We need an air-cooled chiller that recirculates cooling water for lab lasers and small process tools. Our customers' labs have no house cooling water, so the heat has to go into the room. Plan on 300 a year. In a 25 °C room it should take out 2.8 kW with the water leaving at 20 °C. The set point can be anywhere from 5 to 30 °C, held within 0.2 K even when the instrument idles. The instrument wants 4 l/min with 4 bar across it, and its cooling plate must never see more than 12 bar, even with a pinched hose. The water is deionised and has to stay that way: no copper or brass touching it, nothing over 10 micron sent out, at least 3 litres on board. Users must be able to read temperature, pressure and flow.

The instrument's two hoses end in G1/2 studs to ISO 1179, 14 mm long. Power is 230 V 50 Hz through a standard cord with a C19 end, 10 A at most while running. One person rolls it between labs, over uneven floors and 5 mm lift sills, so keep it under 100 kg filled. It gets a floor space 650 wide and 750 deep, the instrument's hoses not counted, and when idle it parks under a bench with 800 mm clear. People will miss when they fill it, and that water mustn't reach anything electrical. Users clear the dust out every month from the front. Nothing live or turning may be within reach without a tool.

We're a sheet-metal and refrigeration shop. There's no money for injection moulds at this volume, and pipework is made up by hand, so the fitters need to get at it.

---

**Heat, air and flow**

I start with the heat. At 4 l/min, 2.8 kW warms the water by 2800 / (0.067 × 4186) = 10 K. I aim for 3.2 kW, because a refrigerating circuit loses capacity as the water gets colder. A hermetic R134a compressor of 33 cm³ at 2900 rpm sweeps 1.6 l/s, which at about 8 °C evaporating is roughly 21 g/s and 3.2 kW. Its motor takes 1.25 kW, so about 4.5 kW must leave with the air. With a 10 K rise that needs 4500 / (1.2 × 1005 × 10) = 0.37 m³/s.

The condenser has a face of 400 x 400 mm and three staggered rows of 3/8 inch copper tube. Its 804 aluminium fins give 804 × 2 × (21 × 200 − 8 × 80) mm² = 5.7 m², and the collars add 0.6. A 350 mm fan draws air through it in a ring of 356 mm bore, which leaves 3 mm at the blade tips.

On the water side, a small centrifugal pump would be cheap on parts, but it gives about 1 bar where I need more than 4. A rotary vane pump of 4.5 cm³ a turn at 1425 rpm sweeps 6.4 l/min. That leaves something for slip and for a purifying side stream.

**Holding 0.2 K with 3.5 litres**

Switching the compressor on and off can't work here. With no load, 3.2 kW cools 3.5 litres by 3200 / (3.5 × 4186) = 0.22 K every second, and a compressor needs about a minute between starts. A variable-speed compressor doesn't turn down to zero, and the instrument does idle. So the compressor runs all the time, and a solenoid valve with a 5 mm seat, pulsed by the PID controller, feeds hot gas to the evaporator inlet. The gas branches off ahead of a check valve, so the bypass can't draw on the condenser. The price is that an idling chiller still uses nearly full power.

Deionised water rules out a copper-brazed evaporator. I use 17 pressed 316 plates, vacuum brazed with nickel. Fifteen have fluid on both sides: 15 × 86 × 250 mm = 0.32 m². That is 5,100 plates a year from one press tool. The skirts nest, so the stack locates itself in the furnace.

**What stands where**

Dust has to come out at the front, so the condenser stands there, behind a drop-down door with a grille. A coil at the back would mean rolling the machine out each month. The compressor sits low on the right and the pump low on the left, both on rubber. The evaporator stands at the back, between the two, on a sheet-steel post.

A shelf at 532 mm carries the tank at the back and the electrics in front. Electrics on the floor would be cooler, but every leak ends there. The tank's underside is 343 mm above the pump's inlet port, so the pump is always flooded.

The tank is rotomoulded HDPE with a 4 mm wall, about 4 litres inside. It needs only a simple mould, and its turned fittings are spin welded on. The return rises in a standpipe above the water, so the tank doesn't empty through it when the hoses come off.

**Pressure and purity**

One milled acetal block takes the place of a cluster of loose tees. It holds the supply and return galleries, temperature probe, gauge port, drains and bypass valve. The bypass poppet closes an 8 mm seat under a spring of 4 N/mm, squeezed by 7 mm: 28 N on 50 mm² is 5.6 bar. A cross screw stops the adjuster, so nobody can set it beyond about 10 bar. If the evaporator itself blocks, the bypass is cut off from the pump, so the pump has its own relief valve at 11 bar.

The main stream passes a 5 micron cartridge. A 0.8 mm orifice sends about 0.6 l/min through a deioniser, so the 3.5 litres pass it in about six minutes. Filter, deioniser and flow meter hang on the back, where cartridges can be changed without opening the cabinet.

**Missed pours**

The filler lies under a lift-out hatch. The hatch opening is 180 x 108 mm and lies wholly over a vacuum-formed tray round the neck, which drains through a hose under the base. The electrical tray has walls and a screwed lid. A bead of silicone along its back and right wall keeps water on the shelf from creeping under it. Six 8 mm holes let leaks and condensate out of the base.

Spot welds alone would leave the lap between the hatch's ledge and the top cover open, so a bead of silicone closes it all round. The 1 mm seam behind the front panel would drip onto the electrical box. A foam strip fills it, with a thicker piece at each end, where the panel's lip stops 59 mm short of its side lips. Over the mains plug a sheet hood reaches 80 mm out, against water from the lid's back edge and the cold filter.

**Cabinet and processes**

The base is 2 mm S235, the shelf 1.5 mm, the covers 1.2 mm DC01, all folded and powder coated. Plain pieces are laser cut. Grille, sides and back go to the turret punch, because the grille alone has 1,927 holes and one hit each beats cutting every outline. Sides and top locate on pins at the front and are screwed at the back. Folded covers get 0.6 mm of play a side for bends and coating.

On an uneven floor two castors may carry everything, so each is rated for 50 kg. At a 5 mm sill a 25 mm wheel radius gives a push of 15/20 of the wheel load, 184 N for 25 kg and twice that when two castors carry everything. A 4 mm pad spreads that into the base at each stem.

I buy the compressor, pump, fan, refrigerant valves, accumulator, filter, meter, deioniser, controls, castors and fittings. The pieces made to my drawings need no injection mould, only the plates' press tool, a die for the collared fins, the tank's rotomould and a form for the spill tray.

**Building it**

Rails and pads are welded to the base before coating. The condenser is laced, expanded and brazed on the bench. Manifold, port and power plates, compressor, suction line, evaporator and a pre-brazed pipe set then go onto the open base, where a torch reaches the remaining joints. Pump, loaded shelf, front panel and inner hoses follow. The shroud slides in from the left with its fan, and back, door, sides and top come last.

**Against the brief**

- Floor space: met. It is 593 mm wide with the front brake pedals turned outward (the cabinet is 540) and 683 mm deep from a forward pedal to the filter.
- Height: met, 727 mm over the hatch latches.
- Mass: 88.5 kg filled is an estimate; to be weighed.
- 2.8 kW at 20 °C: to be tested. I work out 3.2 kW at 17 °C. My main doubt is the air: it passes the grille's 0.054 m² of holes at 6.8 m/s, which costs the fan pressure. The drop over grille, coil and vents must be set against the fan's curve before release; if less than 0.37 m³/s is left, the grille needs more open area.
- 5 to 30 °C, within 0.2 K: to be tested. Full capacity isn't available near 5 °C. A frost probe stops the compressor under 2 °C. At idle, one second without hot gas already costs 0.22 K, so the pauses between the valve's pulses must be shorter; their length, and the valve's life at that rate, are to be worked out.
- 4 l/min at 4 bar: to be tested. After the side stream 5.8 l/min remain before slip, and filter, meter and hoses may use up 1.6 bar before the bypass opens.
- 12 bar limit: bypass at 10 at most, relief at 11; both settings to be tested. How far the pressure rises above 11 with the pump's whole flow through the relief valve isn't shown; if it passes 12, the valve must be set lower.
- Water: 3.5 litres on board, met. No copper or brass is drawn in contact, but the metal of the gauge's pressure element isn't named and is often a copper alloy; its order must call for stainless steel. The cartridge is rated 5 micron, but that nothing over 10 passes, and that the water stays deionised, is to be tested.
- Readouts: met for temperature and pressure, missed for flow. Flow is read at the back, out of sight against a wall; the front has only a flow lamp. A copper-free flow sensor must feed a display there. Its place in the line, the display's cut-out and the wiring are to be worked out.
- Connections: met, with G1/2 ports tapped 17 mm deep and a C20 inlet.
- Current: 6 + 1.9 + 0.65 A plus the controls is just under 9 A; met on ratings.
- Sills: missed on paper. With the mass midway between the castors, climbing takes 0.75 × 434 = 326 N, and more the higher one pushes, because that shifts weight onto the leading castors; but 868 × 226 / 700 = 280 N at the top edge tips the cabinet. It needs larger wheels and a low handle, to be worked out within the 73 mm of height and 57 mm of width left, then tested with the load on one corner.
- Missed pours: to be tested with a real pour. The opening lies over the tray, the ledge's lap and the front seam are sealed, and the mains plug has its hood. But water over the front edge can run behind the door to switch, controller and lamps, which have no seals; they need gaskets or a drip edge above them.
- Front cleaning: met. The opening in the front panel is as high as the fins, 400 mm, and bares them all. At 372 mm it would hide their lowest 25 mm and top 3 mm, so the base flange ends level with the fins too, and the panel's three lower screws sit 31 mm under the opening. The door opens after two quarter turns with a 3 mm hex key.
- Reach: met. The door exposes only fins, the vents are 11.5 mm square or less, and the hatch opens only onto the tank, its tray and the closed electrical box. The other covers are screwed.

Two weak spots stay. The water hoses aren't insulated and will sweat at low set points, and those on the back drip on the floor. Someone could slip, so the cold hoses need closed-cell foam sleeves, and a lift-out tray must catch what filter, meter, deioniser and bare fittings still drip, and what the overflow hose and the base's six holes let out under the cabinet. The sleeves' room at windows, grommets and ties, and the tray's size and seat, are to be worked out. There is also no contact that tells the instrument the chiller has stopped; our customers must first say what signal their instruments take.

The model below doesn't have the flow sensor and its display, the larger wheels and handle, the hose sleeves, the drip tray, the protection for switch, controller and lamps or the stop contact yet. I hold back its release for all of them.

design.py (build123d, millimetres) builds the pieces and their assembly, and ends with product, the parts list, where each made piece names the folder of its shop programs. Its other words: bodies: what moves as one, the first standing still; joins: how the copies of a body hold; joints: a tree, each at 0 in the pose drawn; stops: copies that meet at the end of a range; loops: pins that close a linkage; followers: pushed along until they touch; springs: their two ends; order: each copy with the way it comes from, and how far; show: about six seconds of the product at work; yearly: how many are made in a year; spec: the ratings, loads, sizes and flows of such a product; drives: what moves each axis; tools: tool points with their payload; harnesses: wires and cables with their ends, holds and runs, cut to length; fills: oil, gas, sand, potting or vacuum in a vessel, not drawn. Part 1 of 7:

FILE: design.py
"""Air-cooled recirculating water chiller, 3.2 kW, with filter, flow meter and deioniser on its back."""

import math
from collections import namedtuple
from functools import cache

from build123d import *


X, Y, Z = Vector(1, 0, 0), Vector(0, 1, 0), Vector(0, 0, 1)
ORIGIN = Vector(0, 0, 0)
CUT = Mode.SUBTRACT
SIDES = (-1, 1)

# Threads: major diameter and pitch; the pipe threads are ISO 228, and those without a seal of their own are made up with thread sealant.
# Elbows and drain cocks have ISO 7 taper threads, which seal on their flanks and are aimed within the last turn; they are drawn parallel
Thread = namedtuple("Thread", "d pitch")
G14, G38 = Thread(13.16, 1.337), Thread(16.66, 1.337)
G12, G34, M18_FINE = Thread(20.96, 1.814), Thread(26.44, 1.814), Thread(18, 1)
M3, M4, M5, M6, M8, M10 = Thread(3, 0.5), Thread(4, 0.7), Thread(5, 0.8), Thread(6, 1), Thread(8, 1.25), Thread(10, 1.5)
TAP_DRILL = {M6: 5, G14: 11.8, G38: 15.25, M18_FINE: 17, G12: 19.1, G34: 24.6}
DRILL_POINT, TAP_RUN_OUT, BREAK, LEAD_IN = 118, 3, 0.3, 0.5
GASKET, GASKET_SEATED = 2, 1.6
CLEAR = {3: 3.4, 4: 4.5, 5: 5.5, 6: 6.6, 8: 9, 10: 11}
CLINCH_HOLE = {3: 4.2, 4: 5.4, 5: 6.4, 6: 8.7}
CLINCH_BODY = {3: (6.3, 1.5), 4: (7.9, 2), 5: (8.7, 2), 6: (11, 4)}
BUTTON_HEAD = {3: (5.7, 1.65, 2), 4: (7.6, 2.2, 2.5), 5: (9.5, 2.75, 3), 6: (10.5, 3.3, 4)}
NUT = {4: (7, 3.2), 5: (8, 4.7), 6: (10, 5.2), 8: (13, 6.8), 10: (16, 8.4)}
LOCK_NUT = {6: (9.4, 7), 10: (15, 11.4)}

# Cabinet. Sheet is bent to an inside radius of one thickness.
WIDTH, DEPTH, BOTTOM, TOP = 540, 540, 60, 724
HALF = WIDTH / 2
SHEET, SHELF_SHEET, BASE_SHEET = 1.2, 1.5, 2
CORNER_GAP, SEAM = 0.2, 1
FRONT_DEPTH, SIDE_DEPTH, LID_DEPTH = 42, 16, 20
TOP_LIP_HALF = 195  # the front panel's top lip ends clear of the punch that folds its sides
COVER_FRONT = FRONT_DEPTH + SEAM
SIDE_TOP = TOP - LID_DEPTH - SEAM
REAR, REAR_TOP, REAR_FLANGE = 520, 716, 16
PANEL_PLAY = 0.6  # a side, where one folded and coated piece goes over another
REAR_HALF = HALF - SIDE_DEPTH - PANEL_PLAY
CHASSIS_HALF, CHASSIS_REAR = REAR_HALF - SHEET - PANEL_PLAY, REAR - SHEET
FLOOR = BOTTOM + BASE_SHEET
BASE_SIDE, BASE_FRONT, BASE_REAR = 35, 45, 115
WEEP_HOLE, WEEP_HOLES = 8, [(x, y) for x in (-160, 130) for y in (170, 335, 490)]  # condensate and leaks leave each bay between the rails
SHELF_TOP, SHELF_FLANGE, SHELF_NOSE = 532, 22, 200
SHELF_UNDER = SHELF_TOP - SHELF_SHEET
INTAKE = (-215, 212, 105, 505)  # it bares the whole face of the fins
VENT, VENT_PITCH, VENT_COUNT, VENT_FIRST = 11.5, 16.3, (13, 34), (284, 134)
MESH, MESH_PITCH, MESH_COLUMNS = 8, 11.2, 42
MESH_FIELDS = ((199, 27), (550, 12))  # height of the lowest row, rows
PIN_D, PIN_HOLE, PIN_LENGTH, PIN_X, PIN_Z, LID_PIN_X, LID_PIN_Z = 4, 5, 10, 261, (130, 630), 180, 713
CLEAT_FOOT, CLEAT_X, CLEAT_SCREW_X, CLEAT_SCREW_Z, CLEAT_END = 18, 237, 243.5, (83, 657), 19
LID_CLEAT_HALF, LID_CLEAT_Z, LID_SCREW_X, LID_SCREW_Z = 251, 683, 226, 694
FRONT_SCREW_X, FRONT_SCREW_Z, SHELF_SCREW_Z = (-150, 0, 150), 74, 520
REAR_SHELF_X, REAR_BASE_X, REAR_BASE_Z = (-225, 0, 225), (-216, 216), 162
REAR_NOTCH_HALF, REAR_NOTCH_TOP = 236, 137
PLATE_Z, PLATE_SCREW_Z = (62, 136), (71, 127)
PORT_PLATE_X, PORT_SCREW_X, PORT_WINDOW = (104, 235), (112, 227), (123, 219, 78, 124)
POWER_PLATE_X, POWER_SCREW_X, POWER_WINDOW = (-232, -27), (-222, -37), (-212, -52, 79, 118)

# Door, grille and hatch
DOOR_HALF, DOOR_BOTTOM, DOOR_TOP, DOOR_DEPTH, DOOR_GAP = 241, 91, 713, 22, 1
DOOR_FACE = -DOOR_DEPTH - DOOR_GAP
WINDOW_HALF, WINDOW_Z, GRILLE_Z, GRILLE_DEPTH = 217, (554, 692), (126, 505), 10
CHEEK_Z = (WINDOW_Z[0] - 2 * SHEET, WINDOW_Z[1] + 2 * SHEET)
GRILLE_FOLDED = (GRILLE_Z[0], GRILLE_Z[1] - SEAM)  # it stands on the door's lower flange, and the seam above takes the scatter of four bends
GRILLE_HOLE, GRILLE_PITCH, GRILLE_COUNT = 6, 9, (47, 41)
DOOR_STUD_X, DOOR_STUD_Z, DOOR_STUD_D, DOOR_STUD_HOLE, DIMPLE_D, DIMPLE_DEPTH = 219, 529, 6, 6.4, 12, 2.4
BUFFER_LENGTH, BUFFER_FITTED, RECEPTACLE_HOLE, RECEPTACLE_BACK = 20, -DOOR_FACE - DIMPLE_DEPTH - SHEET, 10, SHEET + 3
MAGNET_D, MAGNET_LENGTH, MAGNET_X, MAGNET_Z = 12, 20, 150, 702  # they keep the unlocked door from falling open
HINGE_X, HINGE_OFFSET, HINGE_HALF, HINGE_D, HINGE_HOLES = 186, 6, 30, 10, (15, 23)
HINGE_Z = DOOR_BOTTOM - HINGE_OFFSET
DOOR_SWING = 96  # its top edge then lies on the floor
HATCH_AT, HATCH_SIZE, HATCH_GAP, LEDGE_IN, LEDGE_OUT = (-88, 419), (190, 176), 0.8, 5, 11
LEDGE_OPENING, LEDGE_DRIP = 108, 10  # about the filler neck
LEDGE_BEAD, SEAM_SEAL_Z, SEAM_SEAL, CORNER_SEAL = 1.5, 716, 5, 7
LATCH_OFFSET, LATCH_CUTOUT, LATCH_TRAVEL, HATCH_LIFT = 66, (40, 23), 6, 60

# Instruments, all on one line
PANEL_Z = 621
SWITCH_X, SWITCH_CUTOUT, SWITCH_SCREWS, ROCKER_PIVOT, ROCKER_TILT = -178.5, (19, 32), 42, 4, 10
CONTROLLER_X, CONTROLLER_CUTOUT, CONTROLLER_PROUD, READOUT = -99, (71, 29), 6, (-31, 10.5, -10, 10)
KEYPAD, KEYPAD_SUNK, KEY_D, KEYS = (12, 33, -10, 10), 0.3, 8, [(x, y) for x in (17.5, 27.5) for y in (-5, 5)]
LAMP_Z, LAMP_HOLE = [PANEL_Z + 27 * k for k in (1, 0, -1)], 8
GAUGE_X, GAUGE_HOLE, GAUGE_SWEEP, GAUGE_BACK, GAUGE_STUDS = 142, 63, 270, 26, 40

# Castors
CASTOR_X, CASTOR_Y, CASTOR_TRAIL, CASTOR_TURN, WHEEL_D, CASTOR_HALF, CASTOR_STEM = 233, (32, 484), 18, -9, 50, 21, 20
PEDAL_PIVOT, PEDAL_TILT = (0, 39, 33), 12  # the front castors have a brake behind the hood
CASTORS = [(side * CASTOR_X, y) for y in CASTOR_Y for side in SIDES]
CASTOR_PAD, PAD_SHEET = (-60, 14, -15, 26), 4

# Compressor on two top-hat rails
COMPRESSOR_X, COMPRESSOR_Y, COMPRESSOR_FEET, COMPRESSOR_HALF = 143, 335, (122, 203), (85, 110)
RAIL_Y = [COMPRESSOR_Y + side * COMPRESSOR_FEET[1] / 2 for side in SIDES]
RAIL_HALF, RAIL_CROWN, RAIL_HEIGHT, RAIL_BRIM = 247, 36, 16, 13
RAIL_TOP = FLOOR + RAIL_HEIGHT
FOOT_X = [COMPRESSOR_X + side * COMPRESSOR_FEET[0] / 2 for side in SIDES]
FEET = [(x, y) for y in RAIL_Y for x in FOOT_X]
MOUNT_SEAT, MOUNT_HEIGHT = 15, 23
COMPRESSOR_AT = Vector(COMPRESSOR_X, COMPRESSOR_Y, RAIL_TOP + MOUNT_SEAT)
SUCTION_STUB, DISCHARGE_STUB, PROCESS_STUB = Vector(-110, -35, 200), Vector(0, -129, 200), Vector(72, 87, 200)
CYLINDER_BORE, CYLINDER_Z, THROW, ROD_LENGTH, PISTON_CROWN, CRANK_PIN_D, WRIST_PIN_D = 42, 210, 12, 48, 16, 18, 10  # sweeps 33 cm3
CRANK_PIN, WRIST_PIN = Vector(THROW, 0, CYLINDER_Z), Vector(0, -math.sqrt(ROD_LENGTH ** 2 - THROW ** 2), CYLINDER_Z)

# Condenser: three staggered rows of 3/8 inch tube, in two circuits; the fins are slit to a block for each row of each
COIL_X, COIL_FRONT, COIL_BOTTOM = (-215, 185), 10, 105
TUBE_PITCH, TUBES_HIGH, ROWS = 25, 8, 3
ROW_PITCH = TUBE_PITCH * math.sin(math.radians(60))
BLOCK_HEIGHT, BLOCK_DEPTH = TUBES_HIGH * TUBE_PITCH, 21
BLOCK_Z = (COIL_BOTTOM, COIL_BOTTOM + BLOCK_HEIGHT)
COIL_TOP = COIL_BOTTOM + 2 * BLOCK_HEIGHT
FIN, FIN_PITCH, FIN_COUNT, FIN_HOLE = 0.15, 3, 134, 9.8
FIN_GRIP, BELL_TAPER = 0.04, 1.5  # the tubes go in with 0.28 of play, and are then expanded
HAIRPIN_X = (COIL_X[0] - 4, COIL_X[1] + 9)
BEND_LAP, BEND_LEG = 6, 10
END_SHEET_FRONT, END_SHEET_FLANGE, END_SHEET_LEG, END_SHEET_FOOT, END_SHEET_HEAD, COIL_SCREW_IN, COIL_SCREW_Y = 6, 38, 52, 24, 20, 13, (62, 90)
COIL_STUD_Y = sum(COIL_SCREW_Y) / 2
AIR_SEAL_X, AIR_SEAL_Z, AIR_SEAL_WIDTH = (-222, 218), 107, 8
CASING_REAR, COIL_COVER_TAB, COIL_COVER_SCREW = 102, 22, 13
# The shroud slides out to the left with its fan, behind the coil's casing.
SHROUD_Y, SHROUD_FLANGES, SHROUD_SCREW_Y, SHROUD_SCREW_Z = 135, (55, 22), (90, 122), (175, 305, 475)
FAN_AT = Vector(sum(COIL_X) / 2, SHROUD_Y, (COIL_BOTTOM + COIL_TOP) / 2)
FAN_D, FAN_BLADES, FAN_RING_BORE, FAN_RING_LENGTH, GUARD_CIRCLE, GUARD_RISE, GUARD_PITCH, FAN_MOTOR_CIRCLE = 350, 5, 356, 50, 422, 52, 10, 78
FAN_RING_PLAY = 0.6  # above the ring, which lies in the shroud's hole; it allows 1.9 more girth
GUARD_ROD, GUARD_RODS_APART, GUARD_WIRE, GUARD_SHEET = 8, 20, 2.2, 3  # on twin arms the fan rocks at 65 Hz or more, and it turns at 23

# Refrigerant tube: outside, wall and bend radius
Tube = namedtuple("Tube", "d wall radius")
TUBE_14, TUBE_38 = Tube(6.35, 0.7, 16), Tube(9.52, 0.7, 20)
TUBE_12, TUBE_58 = Tube(12.7, 0.8, 26), Tube(15.88, 1, 32)
BRAZE_PLAY, SOCKET, TEE_STOP, TEE_WALL, LINK_LENGTH, NIPPLE_LENGTH = 0.1, 8, 7, 1.1, 22, 21
CLIP_RISE, CLIP_BAND, CLIP_WIDTH, CLIP_HOLE = 6.5, 0.5, 12, 15
HEADER_X, LIQUID_X, LIQUID_TEE_Y, SIGHT_Y, SOLENOID_Y = 224, CHASSIS_HALF - CLIP_RISE, 64, 395, 345
STAY_WIDTH, STAY_FLANGE, STAY_Z, STAY_SCREW_Z, VALVE_BRACKET = 38, 12, (68, 530), 82, (44, 32, 30)
SOLENOID_SOLE, SOLENOID_TAPPED, SOLENOID_HOLES, SOLENOID_SEAT = -8, 9, [(side * 8, side * 9) for side in SIDES], 5
DRIER_D, DRIER_SPAN, SIGHT_SPAN, SOLENOID_SPAN, EXPANSION_OUT, EXPANSION_IN, PLUNGER_LIFT = 54, 94, 44, 56, 18, 26, 3
LAGGING, INLET_LAGGING_BORE, BULB_D, BULB_LENGTH, BULB_WINDOW, FOAM_TAPE = 9, 15, 10, 56, (20, 78), 3
CHECK_SPAN, CHECK_SEAT, CHECK_GUIDE, CHECK_LIFT = 98, -10, 8, 4
ACCUMULATOR_D, ACCUMULATOR_Z, ACCUMULATOR_DOME, ACCUMULATOR_WALL, ACCUMULATOR_IN, ACCUMULATOR_OUT = 76, (-122, 24), 14, 1.5, 44, 130  # about its inlet
LINER_HALF, HANGER_DROP, HANGER_REACH, HANGER_WIDTH, HANGER_TAB, HANGER_END = 13, 40, 50, 50, 30, 12

# Evaporator: pressed herringbone plates whose skirts nest, water and refrigerant in turn
# Its 0.32 m2 give 3.2 kW with the water leaving at 17 C; with water at 4 C, their wet side stays above 2 C.
PLATE_SIZE, PLATE_CORNER, PLATE_PORTS, PLATE_PORT_D, PORT_LAND_D, PORT_SLOPE = (86, 288), 19, (48, 250), 14, 24, 3.5
EVAPORATOR_AT = Vector(6, RAIL_Y[1] + PLATE_PORTS[0] / 2, 367)
PLATE_SHEET, CHANNEL, PLATES, SKIRT, COVER_SHEET, COVER_INSET = 0.4, 2, 17, 4.5, 3, 1.5
PLATE_PITCH = CHANNEL + PLATE_SHEET
PACK = 2 * COVER_SHEET + PLATES * PLATE_PITCH
RIB_ANGLE, RIB_PITCH, RIB_FLAT = 30, 10, 1.5  # pitch and flats along the plate
WELL_D, WELL_RISE, FROST_REACH = 18, 10, 35  # the frost probe reaches into the water's outlet gallery
JACKET, JACKET_GRIP, WRAP_GAP = 10, 2, 0.3
STUB_D, STUB_BORE, STUB_SHOULDER, STUB_STOP, STANDOFF_D = 20, 11, 12, 4, 14
STANDOFF_STUD, STANDOFF_RELIEF, STANDOFF_RELIEF_D, M6_WASHER = 11, 2, 4.6, (6.4, 12, 1.6)
STANDOFFS = [(26.5, side * 80) for side in SIDES]
POST_X, POST_WIDTH, POST_FLANGE, POST_TAB, POST_HOLE = EVAPORATOR_AT.X - JACKET, 38, 14, 26, 17

# Pump
BOBBIN, MOTOR_HEIGHT, MOTOR_FEET, MOTOR_MIDDLE = 20, 71, (90, 112), 90
PUMP_AT = Vector(-155, COMPRESSOR_Y, FLOOR + BOBBIN + MOTOR_HEIGHT)
PUMP_PORT_X, PUMP_PORT_Y, PUMP_PORT_Z, CLAMP_LUG, CLAMP_SCREW_Z = -40, 24, 42, 4, 30
LINER_D, LINER_OFFSET, LINER_WIDTH, LINER_PORT = 37, 1.5, 16, (8, 26)  # sweeps 4.5 cm3: 6.4 l/min before slip and side stream, and 0.7 N m at 10 bar
RELIEF_Z, RELIEF_SEAT_Y, RELIEF_END_Y, RELIEF_LIFT = -32, -4, 34, 3  # the pump's own relief valve, which a blocked evaporator can't cut off
VANE_SLOT, VANE_ROOT, VANE_THICK, VANE_LENGTH, VANE_ANGLES = 3, 6, 2.9, 10.5, (45, 135, 225, 315)
RELIEF_AT = Vector(PUMP_PORT_X, 0, RELIEF_Z)
BOBBINS = [(PUMP_AT.X + MOTOR_MIDDLE + i * MOTOR_FEET[0] / 2, PUMP_AT.Y + j * MOTOR_FEET[1] / 2) for i in SIDES for j in SIDES]

# Manifold, about the foot of its supply gallery; the bypass valve opens into the return gallery
MANIFOLD_AT = Vector(-72, RAIL_Y[1], RAIL_TOP)
MANIFOLD_X, MANIFOLD_DEPTH, MANIFOLD_HEIGHT, MANIFOLD_EAR, MANIFOLD_FOOT, MANIFOLD_TAPPED = (-104, 26), 36, 85, 16, 7, 11.5
MANIFOLD_SCREW_X = (MANIFOLD_X[0] - MANIFOLD_EAR / 2, MANIFOLD_X[1] + MANIFOLD_EAR / 2)
GALLERY_D, RETURN_GALLERY, SIDE_STREAM_Z, GAUGE_PORT_Z, BYPASS_Z, OUTLET_Z, PORT_DEPTH, SENSOR_THREAD = 11, -48, 20, 32, 48, 60, 11, 10
DRAIN_SHANK, DRAIN_BALL, DRAIN_HOLE = 22, 32, 16  # a cock under each gallery reaches through rail and base, and is worked from outside
DRAIN_FLATS, DRAIN_CAP_THREAD = 17, 7
SKID_SIZE, SKID_SCREWS, SKID_DEPTH, SKID_RAMP, SKID_HOLE = (118, 114), (92, 86), 33, (32, 23), 13.5  # the runners end 4 under the levers
SEAT_X, SEAT_D, SEAT_THROAT, CHAMBER_D, SEAL_BORE = -20, 8, -3, 15.7, 16
POPPET_CONE, POPPET_HEAD, POPPET_PILOT = 2, 5, 6.5
SPRING_WIRE, SPRING_D, SPRING_COILS, SPRING_FREE, SPRING_FITTED = 1.4, 12, 7, 33, 26  # 4 N/mm: opens at 5.5 bar
SPRING_PILOT_D, GUIDE_LENGTH, GUIDE_BORE, GUIDE_DRILL, GUIDE_REAMED, GUIDE_VENT, GUIDE_VENT_D = 9, 12, 6, 5.8, 6.5, 8, 2
POPPET_LIFT = SPRING_FITTED - GUIDE_LENGTH - POPPET_PILOT  # the spring's two pilots meet before the stem bottoms or the coils close
ADJUSTER_THREAD, ADJUSTER_LENGTH, ADJUSTER_TAPPED, ADJUSTER_NOSE, ADJUSTER_PLAIN = M18_FINE, 68, 22, 10, 36
ADJUSTER_SEAL, ADJUSTER_GROOVE, ADJUSTER_GROOVE_D, ADJUSTER_SLOT = (12.5, 2), (13.2, 16), 12.8, (2, 3)
RESTRICTOR_HEAD_D, RESTRICTOR_HEAD, RESTRICTOR_LENGTH, RESTRICTOR_BORE, RESTRICTOR_DRILLED, ORIFICE = 14, 1.5, 7, 4, 5, 0.8  # passes 0.5 l/min at 3 bar, 1 at 10
ADJUSTER_X = SEAT_X - POPPET_HEAD - SPRING_FITTED
ADJUSTER_TRAVEL, ADJUSTER_WAIST_D, ADJUSTER_DRILLED = (-4, 4.5), 9.4, 30  # 3 to 10 bar with the whole flow through the bypass
STOP_MOUTH, STOP_TAPPED = Vector(-77, MANIFOLD_DEPTH / 2, BYPASS_Z + SEAL_BORE / 2), 32  # a screw crosses the adjuster's waist, on the dry side of its seal
ADJUSTER_WAIST = [ADJUSTER_X - STOP_MOUTH.X + travel + side * M6.d / 2 for side, travel in zip(SIDES, ADJUSTER_TRAVEL)]

# Tank, 4 litres
TANK_SIZE, TANK_WALL, TANK_CORNER, TANK_FOAM = (380, 136, 96), 4, 12, 6
TANK_AT = Vector(-6, 435, SHELF_TOP + TANK_FOAM)
TANK_CLAMP_Z = TANK_AT.Z + TANK_SIZE[2] + TANK_FOAM * 2 / 3  # the clamps squeeze the blanket by a third
SPIGOTS = [(-163, -35), (-114, 40), (162, 40)]  # pump feed, bypass, return
SPIGOT_HOLE, SPIGOT_CLEAR, SPIGOT_DROP, SPIGOT_BORE, SPIGOT_FLANGE, SPIGOT_SOCKET = 16, 30, 14, 7, 4, 6
STANDPIPE, STANDPIPE_TOP = Tube(12, 2, 0), 84
NECK_BORE, NECK_FLANGE, NECK_FLANGE_D, NECK_LAND, NECK_ROOT, NECK_NUT = 50, 5, 76, 8, 59, (80, 16)
NECK_AT, NECK_HOLE, NECK_RELIEF, NECK_HEIGHT, NECK_THREAD, CAP_GRIP = (HATCH_AT[0] - TANK_AT.X, -6), 58, 13, 39, Thread(64, 3), 12
LEVEL_AT, LEVEL_HOLE, LEVEL_BOSS, LEVEL_BOSS_D, FLOAT_DROP, FLOAT_TRAVEL = (46, 0), 32, 10, 40, 72, 8
TANK_CLAMP_X, TANK_CLAMP_WIDTH, TANK_CLAMP_REACH, TANK_CLAMP_HOLES = TANK_SIZE[0] / 2 + TANK_FOAM, 70, 36, [(12, side * 22) for side in SIDES]
SPILL_FLOOR, SPILL_DRAIN, SPILL_HOLE = (-162, 98, -61, 61), (-141, -41), 64.5  # about the neck
SPILL_DEPTH, SPILL_WALL, SPILL_DRAFT, SPILL_CORNER, SPILL_ROUND, SPILL_RIM, SEALANT_BEAD = 28, 2, 4, 16, 5, 7, (3, 6)

# Water fittings and what the back carries
HOSE, GAUGE_LINE = Tube(16, 3, 48), Tube(4, 0.75, 14)
BARB_D, BARB_BORE, BARB_LENGTH, FITTING_THREAD, FITTING_HEX, ELBOW_RISE, ELBOW_REACH = 10, 7.5, 22, 9, 6, 16, 10
BARB_TEETH, BARB_PITCH, BARB_RISE, ELBOW_SPARE = 2, 4.5, 0.5, 2
PORT_X, PORT_Z, PORT_THREAD, PORT_HEAD, PORT_FLATS = (145, 197), 101, Thread(28, 1.5), 12, 32  # supply, return
PORT_LENGTH, PORT_TAPPED, PORT_STUD, PORT_RELIEF, PORT_RELIEF_D = 17, 17, 14, (-4, -1), 25.8  # for the G1/2 stud end of ISO 1179
PROCESS_HOSE, PROCESS_HOSE_LENGTH, ADAPTOR_SHOULDER, FERRULE_LENGTH = Tube(17, 2.5, 0), 58, 22, 22
POST_Y = REAR - PORT_LENGTH - ELBOW_RISE  # the supply hose passes through the post
FLOW_SWITCH_RISE, FLOW_SWITCH_LENGTH, UNION_HEX, UNION_FACE, UNION_COLLAR, UNION_NUT = 28, 64, 3.5, 10.5, 12, (4.5, 14)
FILTER_AT, FILTER_PORT, FILTER_SCREWS, FILTER_SCREW_Z, FILTER_BOSS = Vector(-135, 589, 615), 65, 54, 638, 18
FILTER_WASHER, VENT_BUTTON_AT = (6.4, 18, 1.6), Vector(19, 0, 14)
BACKING_SHEET, BACKING_HALF, BACKING_Z, BACKING_VENTS_Z, BACKING_SCREWS = 3, 47, (533, 708), 656, 70
BOWL_THREAD, BOWL_RIM, BOWL_GRIP, BOWL_LENGTH, BOWL_BORE, BOWL_RIBS, ELEMENT_SEAT = Thread(106, 4), 22, 22, 273, 91, 4, 12
FILTER_LEAN = (25, 33)  # of the inlet and outlet hose
METER_AT, METER_LENGTH, METER_SCREW_Z, METER_TAPPED = Vector(-29, 548, 245), 204, (19, 185), 11
CARTRIDGE_AT, CARTRIDGE_D, CARTRIDGE_LENGTH, CARTRIDGE_CLAMP_Z = Vector(169, 572, 210), 76, 424, (260, 580)
CARTRIDGE_WASHER = (6.6, 22, 2)  # one on each side of the back
CARTRIDGE_REACH = CARTRIDGE_AT.Y - REAR - CARTRIDGE_WASHER[2]
HOSE_WINDOWS = ((-64, -44, 438, 494), (-40, -18, 454, 476))  # filter hose, supply hose
INLET_X, INLET_Z, INLET_CUTOUT, INLET_SCREWS, EARTH_X = -181, 97, (32, 25), 42, -144
HOOD_Z, HOOD_HALF, HOOD_REACH, HOOD_SIDE, HOOD_FOOT = 115, 32, 80, 12, 18

# Electrical tray on the shelf
TRAY = (-250, 100, 10, 358)
TRAY_WALL, TRAY_FLOOR = 133, SHELF_TOP + SHEET
TRAY_SCREWS = [(x, y) for x in (-236, 86) for y in (46, 346)]
TRAY_VENT, TRAY_VENT_FIRST, TRAY_VENT_PITCH, TRAY_VENT_COUNT = 8, (140, 598), 12, (10, 4)
SPLASH_LID_DROP, SPLASH_SCREW_Y, SPLASH_SCREW_Z = 20, (70, 300), 656
DIN_X, DIN_Y, DIN_LENGTH, DIN_HEIGHT, DIN_HOLES, WIRE_ENTRY = (-170, 20), 206, 152, 7.5, (-50, 50), 18
TERMINAL_WIDTH, MODULE = 5.2, 17.5
Device = namedtuple("Device", "width poles length shoulder height", defaults=(48, 32, 39))
DEVICES = {
    "End stop": Device(6, 0, 44, 24, 30), "Earth terminal": Device(TERMINAL_WIDTH, 1), "Twin terminal": Device(2 * TERMINAL_WIDTH, 2),
    "Triple terminal": Device(3 * TERMINAL_WIDTH, 3), "Neutral block": Device(4 * TERMINAL_WIDTH, 4),
    "Motor breaker": Device(MODULE, 1, 82, 44, 66), "Control breaker": Device(MODULE, 1, 82, 44, 66), "Contactor": Device(2 * MODULE, 4, 82, 44, 60),
    "Pump relay": Device(MODULE, 2, 82, 44, 60), "Valve relay": Device(MODULE, 2, 82, 44, 60), "Power supply": Device(MODULE, 2, 90, 40, 54),
    "Restart timer": Device(MODULE, 2, 82, 44, 60),
}
DIN_ROWS = (  # what each rail carries from left to right: its job, and its piece
    {"first stop": "End stop", "mains earth": "Earth terminal", "mains": "Twin terminal", "fan earth": "Earth terminal", "fan": "Twin terminal",
     "pump earth": "Earth terminal", "pump": "Twin terminal", "compressor earth": "Earth terminal", "compressor": "Triple terminal",
     "valve earth": "Earth terminal", "valve": "Twin terminal", "high": "Twin terminal", "low": "Twin terminal", "neutral": "Neutral block", "second stop": "End stop"},
    {"third stop": "End stop", "motor breaker": "Motor breaker", "control breaker": "Control breaker", "contactor": "Contactor", "pump relay": "Pump relay",
     "valve relay": "Valve relay", "supply": "Power supply", "timer": "Restart timer", "fourth stop": "End stop"},
)
# Three ducts in an H round the rails; their slots lie a module apart, and count from the cross duct.
DUCT_X, DUCT_Y, DUCT_SLOTS = -74.5, [DIN_Y + side * 84 for side in SIDES], (range(-9, 6), range(-2, 10))
DUCT_WIDTH, DUCT_HEIGHT, DUCT_WALL, DUCT_SLOT, DUCT_SILL = 25, 40, 1.5, 10, 8
CROSS_SLOTS = [k - 3.5 for k in range(8)]
Gland = namedtuple("Gland", "name thread flats height nut cable")
SMALL_GLAND, LARGE_GLAND = Gland("Gland M12", Thread(12, 1.5), 15, 22, 17, 5.7), Gland("Gland M16", Thread(16, 1.5), 19, 25, 22, 8)
SENSOR_GLAND = SMALL_GLAND._replace(name="Sensor gland", cable=4.2)
GLAND_THREAD, GLAND_NUT, GLAND_WINDOW = 8, 5, (-242, -118, 270, 334)
FLOOR_GLANDS = {"mains": (-226, 318), "fan": (-210, 286), "pump": (-194, 318), "compressor": (-176, 286), "valve": (-162, 318), "high": (-144, 286), "low": (-132, 318)}
WALL_GLANDS = {"frost": (38, 590), "level": (64, 590), "flow": (90, 590), "probe": (112, 614)}  # y, z
GROMMET_HOLE, SENSOR_WAY, SENSOR_HOLE = 22, (236, 502), 16
TIE_MOUNT, TIE_SADDLE, RISER_X = 19, 4.5, 241
RING_LUG, LOCK_WASHER, BASE_STUDS_AT = 0.8, 0.5, ((-202, 394), (-54, 490))
BOARD_AT, BOARD_SIZE, BOARD_HOLES, BOARD_LIFT, BOARD_SHEET = (22, 61), (100, 90), (90, 80), 8, 1.6
BOARD_CORNER, BOARD_HOLE = 2, 3.2
CAPACITORS = {"run": (331, 570, 45, 90), "start": (331, 625, 40, 80)}  # y, z, diameter, length
START_RELAY_AT, START_RELAY_DEPTH, START_RELAY_TAPPED, TAB_LENGTH, TAB_PITCH = (275, 620), 40, 11, 9, 14
SWITCH_DEPTH, SWITCH_TABS, CONTROLLER_DEPTH, CONTROLLER_ROW, CONTROLLER_PITCH, LAMP_DEPTH = 46, (18, 32), 64, -7, 5, 16
INLET_DEPTH, INLET_PINS, BOND_AT = 20, {"L": (-6.5, -4), "N": (6.5, -4), "PE": (0, 4)}, (-220, 600)
BOOT_WALL, BOOT_GRIP, BOOT_DEPTH, BOOT_NECK, BOOT_DROP = 1.5, (30, 23.3), (6, 36), (22, 8), 16  # the neck is too narrow for a finger
# Where the cable leaves each unit, in the unit's own frame
COMPRESSOR_LEAD, MOTOR_LEAD, FAN_LEAD, COIL_LEAD = Vector(-98, 30, 223), Vector(68, -18, 114), Vector(-10, -10, 92), Vector(35, 0, 64)
PRESSURE_LEAD, PROBE_LEAD, LEVEL_LEAD, FLOW_LEAD = 58, 14, 10, Vector(52, -17, FLOW_SWITCH_RISE)


# ---------------------------------------------------------------- places


def frame(at, axis, across=None):
    """A place whose z points along axis, and its x along across."""
    return Plane(origin=at, x_dir=across, z_dir=axis).location


def front(x, z, y=0):
    return frame((x, y, z), -Y, X)


def rear(x, z, y=REAR):
    return frame((x, y, z), Y, -X)


def axis_of(place):
    return Plane(place).z_dir


def corners(size, at=(0, 0)):
    return [(at[0] + i * size[0] / 2, at[1] + j * size[1] / 2) for i in SIDES for j in SIDES]


def grid(first, pitch, count):
    return [(first[0] + i * pitch, first[1] + j * pitch) for i in range(count[0]) for j in range(count[1])]


def span(size, at=(0, 0)):
    return at[0] - size[0] / 2, at[0] + size[0] / 2, at[1] - size[1] / 2, at[1] + size[1] / 2


def diagonals(circle):
    return corners((circle / math.sqrt(2),) * 2)


def fin_hole(row, k):
    """Row 0 meets the air first; the middle row lies half a pitch lower."""
    return (row + 0.5) * ROW_PITCH, (k + (0.25 if row == 1 else 0.75)) * TUBE_PITCH


def coil_mouth(block, row, k):
    y, z = fin_hole(row, k)
    return Vector(HAIRPIN_X[1] - BEND_LAP, COIL_FRONT + y, BLOCK_Z[block] + z)


FIN_HOLES = [fin_hole(row, k) for row in range(ROWS) for k in range(TUBES_HIGH)]
COLLARS = [(0, z - BLOCK_HEIGHT / 2) for _, z in FIN_HOLES[:TUBES_HIGH]]
FIN_BLOCKS = [frame((COIL_X[0] + 0.4, COIL_FRONT + fin_hole(row, 0)[0], z + BLOCK_HEIGHT / 2), X, -Y if row == 1 else Y) for z in BLOCK_Z for row in range(ROWS)]
LAST = TUBES_HIGH - 1
HAIRPINS = [(block, row, k) for block in (0, 1) for row in range(ROWS) for k in range(0, TUBES_HIGH, 2)]
# The gas runs down the rear row, up the middle one and down the front one.
CIRCUIT = [((row, k), (row, k + 1)) for row in range(ROWS) for k in range(1, LAST, 2)] + [((2, 0), (1, 0)), ((1, LAST), (0, LAST))]
RETURN_BENDS = [((block, *a), (block, *b)) for block in (0, 1) for a, b in CIRCUIT]

SIDE_VENTS = grid(VENT_FIRST, VENT_PITCH, VENT_COUNT)
SWIVELS = [Pos(*at) * Rot(0, 0, CASTOR_TURN) for at in CASTORS]
CASTOR_PADS = [frame((i * CASTOR_X, y, FLOOR + PAD_SHEET / 2), Z * i * j, X * i) for j, y in zip(SIDES, CASTOR_Y) for i in SIDES]
AXLES = [swivel * Pos(0, CASTOR_TRAIL, WHEEL_D / 2) for swivel in SWIVELS]
PEDALS = [swivel * Pos(PEDAL_PIVOT) for swivel in SWIVELS[:2]]
DOOR_STUDS = [(side * DOOR_STUD_X, DOOR_STUD_Z) for side in SIDES]
FAN = frame(FAN_AT, Y, X)
EVAPORATOR = frame(EVAPORATOR_AT, X, Y)
BYPASS = frame(MANIFOLD_AT + (SEAT_X, 0, BYPASS_Z), -X, Y)
ADJUSTER = BYPASS * Pos(0, 0, SEAT_X - ADJUSTER_X)
DRAINS = {name: frame(MANIFOLD_AT + X * x, -Z, Y) for name, x in (("evaporator drain", 0), ("tank drain", RETURN_GALLERY))}
DRAIN_OUTLET, DRAIN_GUARD = frame((DRAIN_FLATS / 2, 0, DRAIN_BALL), X, Y), Pos(MANIFOLD_AT.X + RETURN_GALLERY / 2, MANIFOLD_AT.Y, BOTTOM - BASE_SHEET)
PROBE = frame(MANIFOLD_AT + (MANIFOLD_X[1], 0, OUTLET_Z), X, Y)
GAUGE_ELBOW = frame(MANIFOLD_AT + (MANIFOLD_X[1], 0, GAUGE_PORT_Z), X, -Y)
GAUGE, SWITCH, CONTROLLER = front(GAUGE_X, PANEL_Z), front(SWITCH_X, PANEL_Z), front(CONTROLLER_X, PANEL_Z)
NECK = Pos(TANK_AT + (*NECK_AT, TANK_SIZE[2]))
SPILL_TRAY = NECK * Pos(0, 0, NECK_FLANGE + GASKET_SEATED)
OVERFLOW = SPILL_TRAY * frame(SPILL_DRAIN, -Z, -X)
OVERFLOW_WAY = tuple(OVERFLOW.position)[:2]
LEVEL = Pos(TANK_AT + (*LEVEL_AT, TANK_SIZE[2] + LEVEL_BOSS))
FLOW_SWITCH = frame((PORT_X[1], REAR - PORT_LENGTH, PORT_Z), -Y, Z)
LATCHES = [frame((HATCH_AT[0] + side * LATCH_OFFSET, HATCH_AT[1], TOP), Z, X * side) for side in SIDES]
TANK_CLAMPS = [frame((TANK_AT.X + side * TANK_CLAMP_X, TANK_AT.Y, SHELF_TOP), Z, X * side) for side in SIDES]
TANK_SPIGOTS = [frame(TANK_AT + at, -Z, X) for at in SPIGOTS]
WATER_STUBS = [EVAPORATOR * frame((-PLATE_PORTS[0] / 2, side * PLATE_PORTS[1] / 2, 0), -Z, Y) for side in SIDES]
GAS_STUBS = [EVAPORATOR * Pos(PLATE_PORTS[0] / 2, side * PLATE_PORTS[1] / 2, PACK) for side in SIDES]
WATER_PORTS, GAS_PORTS = corners(PLATE_PORTS)[:2], corners(PLATE_PORTS)[2:]
PORT_DISCS = [EVAPORATOR * Pos(*at, z) for at, z in zip((*GAS_PORTS, WATER_PORTS[1]), (COVER_SHEET, COVER_SHEET, PACK - COVER_SHEET - CHANNEL))]
FROST_PROBE = EVAPORATOR * Pos(*WATER_PORTS[0], PACK + WELL_RISE)

# Refrigerant circuit: compressor, check valve, condenser, drier, sight glass, expansion valve, evaporator, accumulator.
# Hot gas branches off ahead of the check valve, so that the bypass can't draw on the condenser
COIL_IN = [coil_mouth(block, 2, LAST) for block in (0, 1)]
COIL_OUT = [coil_mouth(block, 0, 0) for block in (0, 1)]
GAS_Z, LIQUID_Z = (COIL_IN[0].Z + COIL_IN[1].Z) / 2, COIL_OUT[0].Z
INLET_TEE, OUTLET_TEE = Vector(HEADER_X, COIL_IN[0].Y, GAS_Z), Vector(HEADER_X, LIQUID_TEE_Y, LIQUID_Z)
CHECK_AT, SWITCH_TEE = [INLET_TEE + Y * k * (TEE_STOP + LINK_LENGTH + CHECK_SPAN / 2) for k in (1, 2)]
BYPASS_TEE, SERVICE_TEE = [tee + Y * (LINK_LENGTH + 2 * TEE_STOP) for tee in (SWITCH_TEE, OUTLET_TEE)]
LINKS = [INLET_TEE + Y * TEE_STOP, CHECK_AT + Y * CHECK_SPAN / 2, *(tee + Y * TEE_STOP for tee in (SWITCH_TEE, SERVICE_TEE, OUTLET_TEE))]
DRIER_AT = SERVICE_TEE + Y * (TEE_STOP + LINK_LENGTH + DRIER_SPAN / 2)
SIGHT_AT, SOLENOID_AT = Vector(LIQUID_X, SIGHT_Y, LIQUID_Z), Vector(HEADER_X, SOLENOID_Y, GAS_Z)
EVAPORATOR_IN, EVAPORATOR_OUT = [stub.position + X * STUB_STOP for stub in GAS_STUBS]
MIXING_TEE = EVAPORATOR_IN + X * (NIPPLE_LENGTH + TEE_STOP)
EXPANSION_AT = MIXING_TEE + X * (TEE_STOP + NIPPLE_LENGTH + EXPANSION_OUT)


def run(start, *moves):
    """The corners of a pipe: each move names the coordinates that change."""
    points = [Vector(start)]
    for move in moves:
        points.append(Vector(*(move.get(name, value) for name, value in zip("xyz", points[-1]))))
    return points


GAS_FEEDER = run(COIL_IN[0], dict(x=HEADER_X), dict(z=GAS_Z - TEE_STOP))
LOWER_DRAIN = run(COIL_OUT[0], dict(x=HEADER_X), dict(y=LIQUID_TEE_Y - TEE_STOP))
UPPER_DRAIN = run(COIL_OUT[1], dict(x=HEADER_X), dict(z=230), dict(y=LIQUID_TEE_Y, z=175), dict(z=LIQUID_Z + TEE_STOP))
# Both lines of the compressor go round a loop: for each mm that it rocks on its grommets, they take 35 MPa or less.
DISCHARGE_PIPE = run(COMPRESSOR_AT + DISCHARGE_STUB, dict(z=395), dict(x=165, y=370), dict(z=485), dict(x=HEADER_X, y=BYPASS_TEE.Y), dict(z=GAS_Z + TEE_STOP))
DRIER_PIPE = run(DRIER_AT + Y * DRIER_SPAN / 2, dict(y=248), dict(x=LIQUID_X, y=282), dict(y=SIGHT_Y - SIGHT_SPAN / 2))
LIQUID_PIPE = run(SIGHT_AT + Y * SIGHT_SPAN / 2, dict(y=452), dict(z=180), dict(x=175), dict(x=EXPANSION_AT.X, y=EXPANSION_AT.Y), dict(z=EXPANSION_AT.Z - EXPANSION_IN))
SOLENOID_PIPE = run(BYPASS_TEE + Y * TEE_STOP, dict(y=SOLENOID_Y - SOLENOID_SPAN / 2))
HOT_GAS_PIPE = run(SOLENOID_AT + Y * SOLENOID_SPAN / 2, dict(y=440), dict(x=MIXING_TEE.X, y=MIXING_TEE.Y, z=330), dict(z=MIXING_TEE.Z + TEE_STOP))
SUCTION_END = COMPRESSOR_AT + SUCTION_STUB
SUCTION_TEE, SUCTION_BRANCH = Vector(118, 340, EVAPORATOR_OUT.Z), 10
SUCTION_PIPE = run(EVAPORATOR_OUT, dict(x=SUCTION_TEE.X), dict(y=SUCTION_TEE.Y + TEE_STOP))
ACCUMULATOR_AT = Vector(-65, 256, EVAPORATOR_OUT.Z)
ACCUMULATOR_CLAMP = frame(ACCUMULATOR_AT - Z * HANGER_DROP, Z, -Y)
ACCUMULATOR_PIPE = run(SUCTION_TEE - Y * TEE_STOP, dict(y=ACCUMULATOR_AT.Y), dict(x=ACCUMULATOR_AT.X + ACCUMULATOR_IN))
SUCTION_LOOP = run(ACCUMULATOR_AT - Z * ACCUMULATOR_OUT, dict(z=300), dict(x=-150, y=SUCTION_END.Y - 2 * TUBE_58.radius, z=115), dict(x=SUCTION_END.X),
                   dict(z=380), dict(y=SUCTION_END.Y), dict(z=SUCTION_END.Z))  # at 8 m/s, the gas takes the oil up its riser
BULB_AT = Vector(SUCTION_TEE.X, 405, EVAPORATOR_OUT.Z + (TUBE_58.d + BULB_D) / 2)
EXPANSION_TOP = EXPANSION_AT + Z * 42
CAPILLARY = run(BULB_AT + Y * BULB_LENGTH / 2, dict(y=440), dict(z=519), dict(x=150), dict(z=395), dict(y=450, z=325),
                dict(x=EXPANSION_TOP.X, y=EXPANSION_TOP.Y), dict(z=EXPANSION_TOP.Z))

# Water circuit: tank, pump, evaporator, manifold, filter, flow meter, supply port; return port, flow switch, tank.
TAILS = {
    "pump in": frame(PUMP_AT + (PUMP_PORT_X, PUMP_PORT_Y, PUMP_PORT_Z), Z, -X),
    "pump out": frame(PUMP_AT + (PUMP_PORT_X, -PUMP_PORT_Y, PUMP_PORT_Z), Z, -X),
    "manifold in": frame(MANIFOLD_AT + Z * MANIFOLD_HEIGHT, Z, X),
    "bypass": frame(MANIFOLD_AT + (RETURN_GALLERY, 0, MANIFOLD_HEIGHT), Z, -X),
    "side out": frame(MANIFOLD_AT + (0, MANIFOLD_DEPTH / 2, SIDE_STREAM_Z), Y, -X),
    "side in": frame(MANIFOLD_AT + (RETURN_GALLERY, MANIFOLD_DEPTH / 2, SIDE_STREAM_Z), Y, -X),
}
ELBOWS = {
    "manifold out": frame(MANIFOLD_AT + (0, MANIFOLD_DEPTH / 2, OUTLET_Z), Y, Z),
    "supply port": frame((PORT_X[0], REAR - PORT_LENGTH, PORT_Z), -Y, -X),
    "filter in": frame(FILTER_AT + X * FILTER_PORT, X, (-Z).rotate(Axis.X, -FILTER_LEAN[0])),
    "filter out": frame(FILTER_AT - X * FILTER_PORT, -X, (-Z).rotate(Axis.X, -FILTER_LEAN[1])),
    "meter in": frame(METER_AT, -Z, -X),
    "meter out": frame(METER_AT + Z * METER_LENGTH, Z, -Y),
    "cartridge in": frame(CARTRIDGE_AT, -Z, -X),
    "cartridge out": frame(CARTRIDGE_AT + Z * CARTRIDGE_LENGTH, Z, -X),
}
# The root of each barb, with z along the hose
BARBS = {
    **{name: place * Pos(0, 0, FITTING_HEX) for name, place in TAILS.items()},
    **{name: place * frame((ELBOW_REACH, 0, ELBOW_RISE), X, Y) for name, place in ELBOWS.items()},
    **{name: place * Pos(0, 0, SPIGOT_DROP) for name, place in zip(("tank feed", "tank bypass", "tank return"), TANK_SPIGOTS)},
    **{name: place * Pos(0, 0, STUB_SHOULDER) for name, place in zip(("evaporator out", "evaporator in"), WATER_STUBS)},
    "flow switch": FLOW_SWITCH * frame((FLOW_SWITCH_LENGTH, 0, FLOW_SWITCH_RISE), X, -Z),
    "overflow": OVERFLOW * Pos(0, 0, SPIGOT_DROP),
}
# From a barb straight on by its lead, round the corners between, and likewise into the other barb
Hose = namedtuple("Hose", "start end leads between radii", defaults=((), None))
HOSES = {
    "Feed hose": Hose("tank feed", "pump in", (90, 90)),
    "Pump hose": Hose("pump out", "evaporator in", (110, 105)),
    "Chilled hose": Hose("evaporator out", "manifold in", (BARBS["evaporator out"].position.X - MANIFOLD_AT.X, 0)),
    "Bypass hose": Hose("bypass", "tank bypass", (70, 170)),
    "Return hose": Hose("flow switch", "tank return", (190, 50)),
    "Filter hose": Hose("manifold out", "filter in", (90, 270)),
    "Meter hose": Hose("filter out", "meter in", (82, 175), (), (70, 115)),
    "Supply hose": Hose("meter out", "supply port", (72, 188)),
    "Deioniser feed hose": Hose("side out", "cartridge in", (100, 42), ((5, 568, 120),), (38, 90, 60)),
    "Deioniser return hose": Hose("side in", "cartridge out", (100, 137), ((-35, 572, 142), (28, 540, 225), (23, 535, 480)), (40, 70, 110, 200, 105)),
}
OVERFLOW_HOSE = run(BARBS["overflow"].position, dict(z=BOTTOM - 12))  # it falls straight through shelf and base
# Ties round a web of the back's mesh: the hose, and the row of the lower field
HOSE_TIES = {"Upper hose tie": ("Deioniser return hose", 23), "Lower hose tie": ("Deioniser return hose", 7), "Meter hose tie": ("Meter hose", 26), "Filter hose tie": ("Filter hose", 20)}

TIE_STRAP = (1.1, 3.6)
GAUGE_UNION = GAUGE * frame((0, 0, -GAUGE_BACK - 10), -Z, X)
GAUGE_TUBE_Y = 170
GAUGE_TUBE = run((GAUGE_ELBOW * Pos(5, 0, 11)).position, dict(y=407), dict(z=400), dict(x=GAUGE_X, y=GAUGE_TUBE_Y, z=497), dict(z=PANEL_Z), dict(y=GAUGE_UNION.position.Y + 16))

PIPE_CLIP = frame((LIQUID_X, SOLENOID_Y, LIQUID_Z), -Y, X)
HIGH_SWITCH, LOW_SWITCH, HOT_GAS_VALVE = Pos(SWITCH_TEE + Z * TEE_STOP), frame(SUCTION_TEE - X * SUCTION_BRANCH, -X, Y), frame(SOLENOID_AT, Z, Y)
INLET, EARTH_STUD, BOND_STUD = rear(INLET_X, INLET_Z), front(EARTH_X, INLET_Z, CHASSIS_REAR - CLINCH_BODY[4][1]), rear(*BOND_AT, SHEET + 1)
PUMP_STUD, BASE_STUD = [Pos(*at, FLOOR + 1) for at in BASE_STUDS_AT]
PUMP_CLAMP = frame(PUMP_AT, Y, -X)
PUMP_LUG = PUMP_CLAMP * frame((0, CLAMP_LUG, CLAMP_SCREW_Z), Y)
EARTH_SEAT = EARTH_STUD * Pos(0, 0, NUT[4][1])  # the incoming earth lies between two nuts, and stays fast when the bond over it is taken off
BOND_SEAT = EARTH_SEAT * Pos(0, 0, RING_LUG + LOCK_WASHER + NUT[4][1])
LOCK_WASHERS = {name: seat * Pos(0, 0, RING_LUG) for name, seat in (
    ("inlet earth", EARTH_SEAT), ("inlet bond", BOND_SEAT), ("pump lug", PUMP_LUG), ("panel stud", BOND_STUD), ("pump stud", PUMP_STUD), ("base stud", BASE_STUD))}

# Each coated cover's earth lead: the sheet that it comes from, the weld tab there, the cover's own tab, and the free length
EARTH_LEADS = {
    "Left side": ("Base", Pos(-230, 280, FLOOR), frame((SHEET - HALF, 240, 170), X, Y), 145),
    "Rear panel": ("Base", front(-105, 150, CHASSIS_REAR - BASE_SHEET), front(-145, 184, CHASSIS_REAR), 75),
    "Shelf": ("Front panel", rear(230, 590, SHEET), Pos(230, 70, SHELF_TOP), 80),
    "Right side": ("Front panel", rear(220, 630, SHEET), frame((HALF - SHEET, 110, 630), -X, Y), 135),
    "Splash lid": ("Front panel", rear(150, 680, SHEET), frame((TRAY[1] + SHEET, 105, 655), X, Y), 125),
    "Top cover": ("Front panel", rear(195, 670, SHEET), frame((195, 110, TOP - SHEET), -Z, X), 140),
}
EARTH_TABS = [tab for cover, (source, start, end, _) in EARTH_LEADS.items() for tab in ((f"{source}-1", start), (f"{cover}-1", end))]


def rail_row(middle, row):
    """The piece and the place for each job of a row, side by side about the middle of their rail."""
    widths = [DEVICES[piece].width for piece in row.values()]
    return {job: (piece, Pos(middle - sum(widths) / 2 + sum(widths[:k]) + widths[k] / 2, DIN_Y, TRAY_FLOOR + DIN_HEIGHT)) for k, (job, piece) in enumerate(row.items())}


ON_RAIL = {job: seat for middle, row in zip(DIN_X, DIN_ROWS) for job, seat in rail_row(middle, row).items()}
GLANDS = {
    **{name: (LARGE_GLAND if name in ("mains", "compressor") else SMALL_GLAND, frame((*at, SHELF_TOP), -Z, X)) for name, at in FLOOR_GLANDS.items()},
    **{name: (SMALL_GLAND if name == "probe" else SENSOR_GLAND, frame((TRAY[1], *at), X, Y)) for name, at in WALL_GLANDS.items()},
}
# Tie mounts: the sheet that each is stuck to, its place with x along the cable, and the diameter of what it holds
BASE_WALL = CHASSIS_REAR - BASE_SHEET
TIES = {
    "mains shelf": ("Shelf-1", frame((-198, 435, SHELF_UNDER), -Z, Y), 7),
    **{name: ("Rear panel-1", frame((-RISER_X, CHASSIS_REAR, z), -Y, Z), 7) for name, z in (("mains low", 230), ("mains middle", 335), ("mains high", 440))},
    **{name: ("Shelf-1", frame((*at, SHELF_UNDER), -Z, along), 6) for name, at, along in (
        ("valve 1", (150, 378), X), ("valve 2", (50, 372), X), ("valve 3", (-50, 362), X), ("low 1", (-30, 335), X),
        ("high 1", (165, 232), X), ("high 2", (70, 290), X), ("high 3", (-40, 312), X))},
    **{name: ("Base-1", frame((x, BASE_WALL, 150), -Y, X), 5) for name, x in (("probe 1", 80), ("probe 2", 170))},
    **{name: ("Rear panel-1", frame((RISER_X, CHASSIS_REAR, z), -Y, Z), 9) for name, z in (("riser 1", 250), ("riser 2", 370), ("riser 3", 490))},
    **{name: ("Shelf-1", frame((*at, SHELF_TOP), Z, Y), 9) for name, at in (("shelf 1", (SENSOR_WAY[0], 420)), ("shelf 2", (205, 290)), ("shelf 3", (205, 165)))},
    "shelf 4": ("Shelf-1", frame((190, 95, SHELF_TOP), Z, Y), 4.2),
    "tank": ("Tank clamp-2", frame((171, 420, TANK_CLAMP_Z + SHEET), Z, Y), 4.2),
    **{name: ("Electrical tray-1", frame((TRAY[1], y, z), X, Y), 4.2) for name, y, z in (("wall 1", 300, 635), ("wall 2", 225, 575), ("wall 3", 150, 575))},
    "tray back": ("Electrical tray-1", frame((-78, TRAY[3] - SHEET, 608), -Y, X + Z), 6.2),
}

# Button-head screws by what they fix: size, length, the places of their heads and, for those in clinch nuts, the grip and the sheet that has the nuts.
# Those of fan, shroud, bobbins, drier, accumulator and pipe stay, and the compressor's bolts, go in with thread locker.
Fixing = namedtuple("Fixing", "size length places grip host", defaults=(0, None))
COIL_FEET = [[(x - side * COIL_SCREW_IN, y) for y in COIL_SCREW_Y] for side, x in zip(SIDES, COIL_X)]
POST_FIXINGS = [(POST_X - POST_HOLE, POST_Y + side * 8) for side in SIDES]
SHELF_STUDS = [*POST_FIXINGS, *((x + side * COIL_SCREW_IN, COIL_STUD_Y) for side, x in zip(SIDES, COIL_X))]
TANK_SCREWS = [tuple((clamp * Pos(*at)).position)[:2] for clamp in TANK_CLAMPS for at in TANK_CLAMP_HOLES]
HINGE_SCREW_X = [side * HINGE_X + at for side in SIDES for at in HINGE_HOLES]
DOOR_HINGE_SCREW_X = [side * HINGE_X - at for side in SIDES for at in HINGE_HOLES]
FILTER_WASHERS = [rear(FILTER_AT.X + side * FILTER_SCREWS / 2, FILTER_SCREW_Z, REAR + FILTER_BOSS) for side in SIDES]
INNER_WASHERS, OUTER_WASHERS = [[face(CARTRIDGE_AT.X, z, y) for z in CARTRIDGE_CLAMP_Z] for face, y in ((front, CHASSIS_REAR), (rear, REAR))]
COIL_COVERS = [frame((FAN_AT.X, 0, z), Z * side, X * side) for side, z in zip(SIDES, (COIL_BOTTOM, COIL_TOP))]
COIL_COVER_SCREWS = [(y, (cover * Pos(0, 0, COIL_COVER_SCREW)).position.Z) for cover in COIL_COVERS for y in COIL_SCREW_Y]
ON_BASE, ON_SHELF, ON_SHEET = SHEET + BASE_SHEET, SHEET + SHELF_SHEET, 2 * SHEET
FIXINGS = {
    "front to base": Fixing(4, 8, [front(x, FRONT_SCREW_Z) for x in FRONT_SCREW_X], ON_BASE, "Base-1"),
    "front to shelf": Fixing(4, 8, [front(x, SHELF_SCREW_Z) for x in FRONT_SCREW_X], ON_SHELF, "Shelf-1"),
    "rear to base": Fixing(4, 8, [rear(x, REAR_BASE_Z) for x in REAR_BASE_X], ON_BASE, "Base-1"),
    "rear to shelf": Fixing(4, 8, [rear(x, SHELF_SCREW_Z) for x in REAR_SHELF_X], ON_SHELF, "Shelf-1"),
    "under the filter": Fixing(4, 8, [rear(FILTER_AT.X + side * BACKING_SCREWS / 2, SHELF_SCREW_Z) for side in SIDES], ON_SHELF, "Shelf-1"),
    "port plate": Fixing(4, 8, [rear(x, z) for x in PORT_SCREW_X for z in PLATE_SCREW_Z], ON_BASE, "Base-1"),
    "power plate": Fixing(4, 8, [rear(x, z) for x in POWER_SCREW_X for z in PLATE_SCREW_Z], ON_BASE, "Base-1"),
    "sides low": Fixing(4, 8, [rear(side * CLEAT_SCREW_X, CLEAT_SCREW_Z[0], REAR + SHEET) for side in SIDES], SHEET + ON_BASE, "Base-1"),
    "sides high": Fixing(4, 8, [rear(side * CLEAT_SCREW_X, CLEAT_SCREW_Z[1], REAR + SHEET) for side in SIDES], ON_SHEET, "Rear panel-1"),
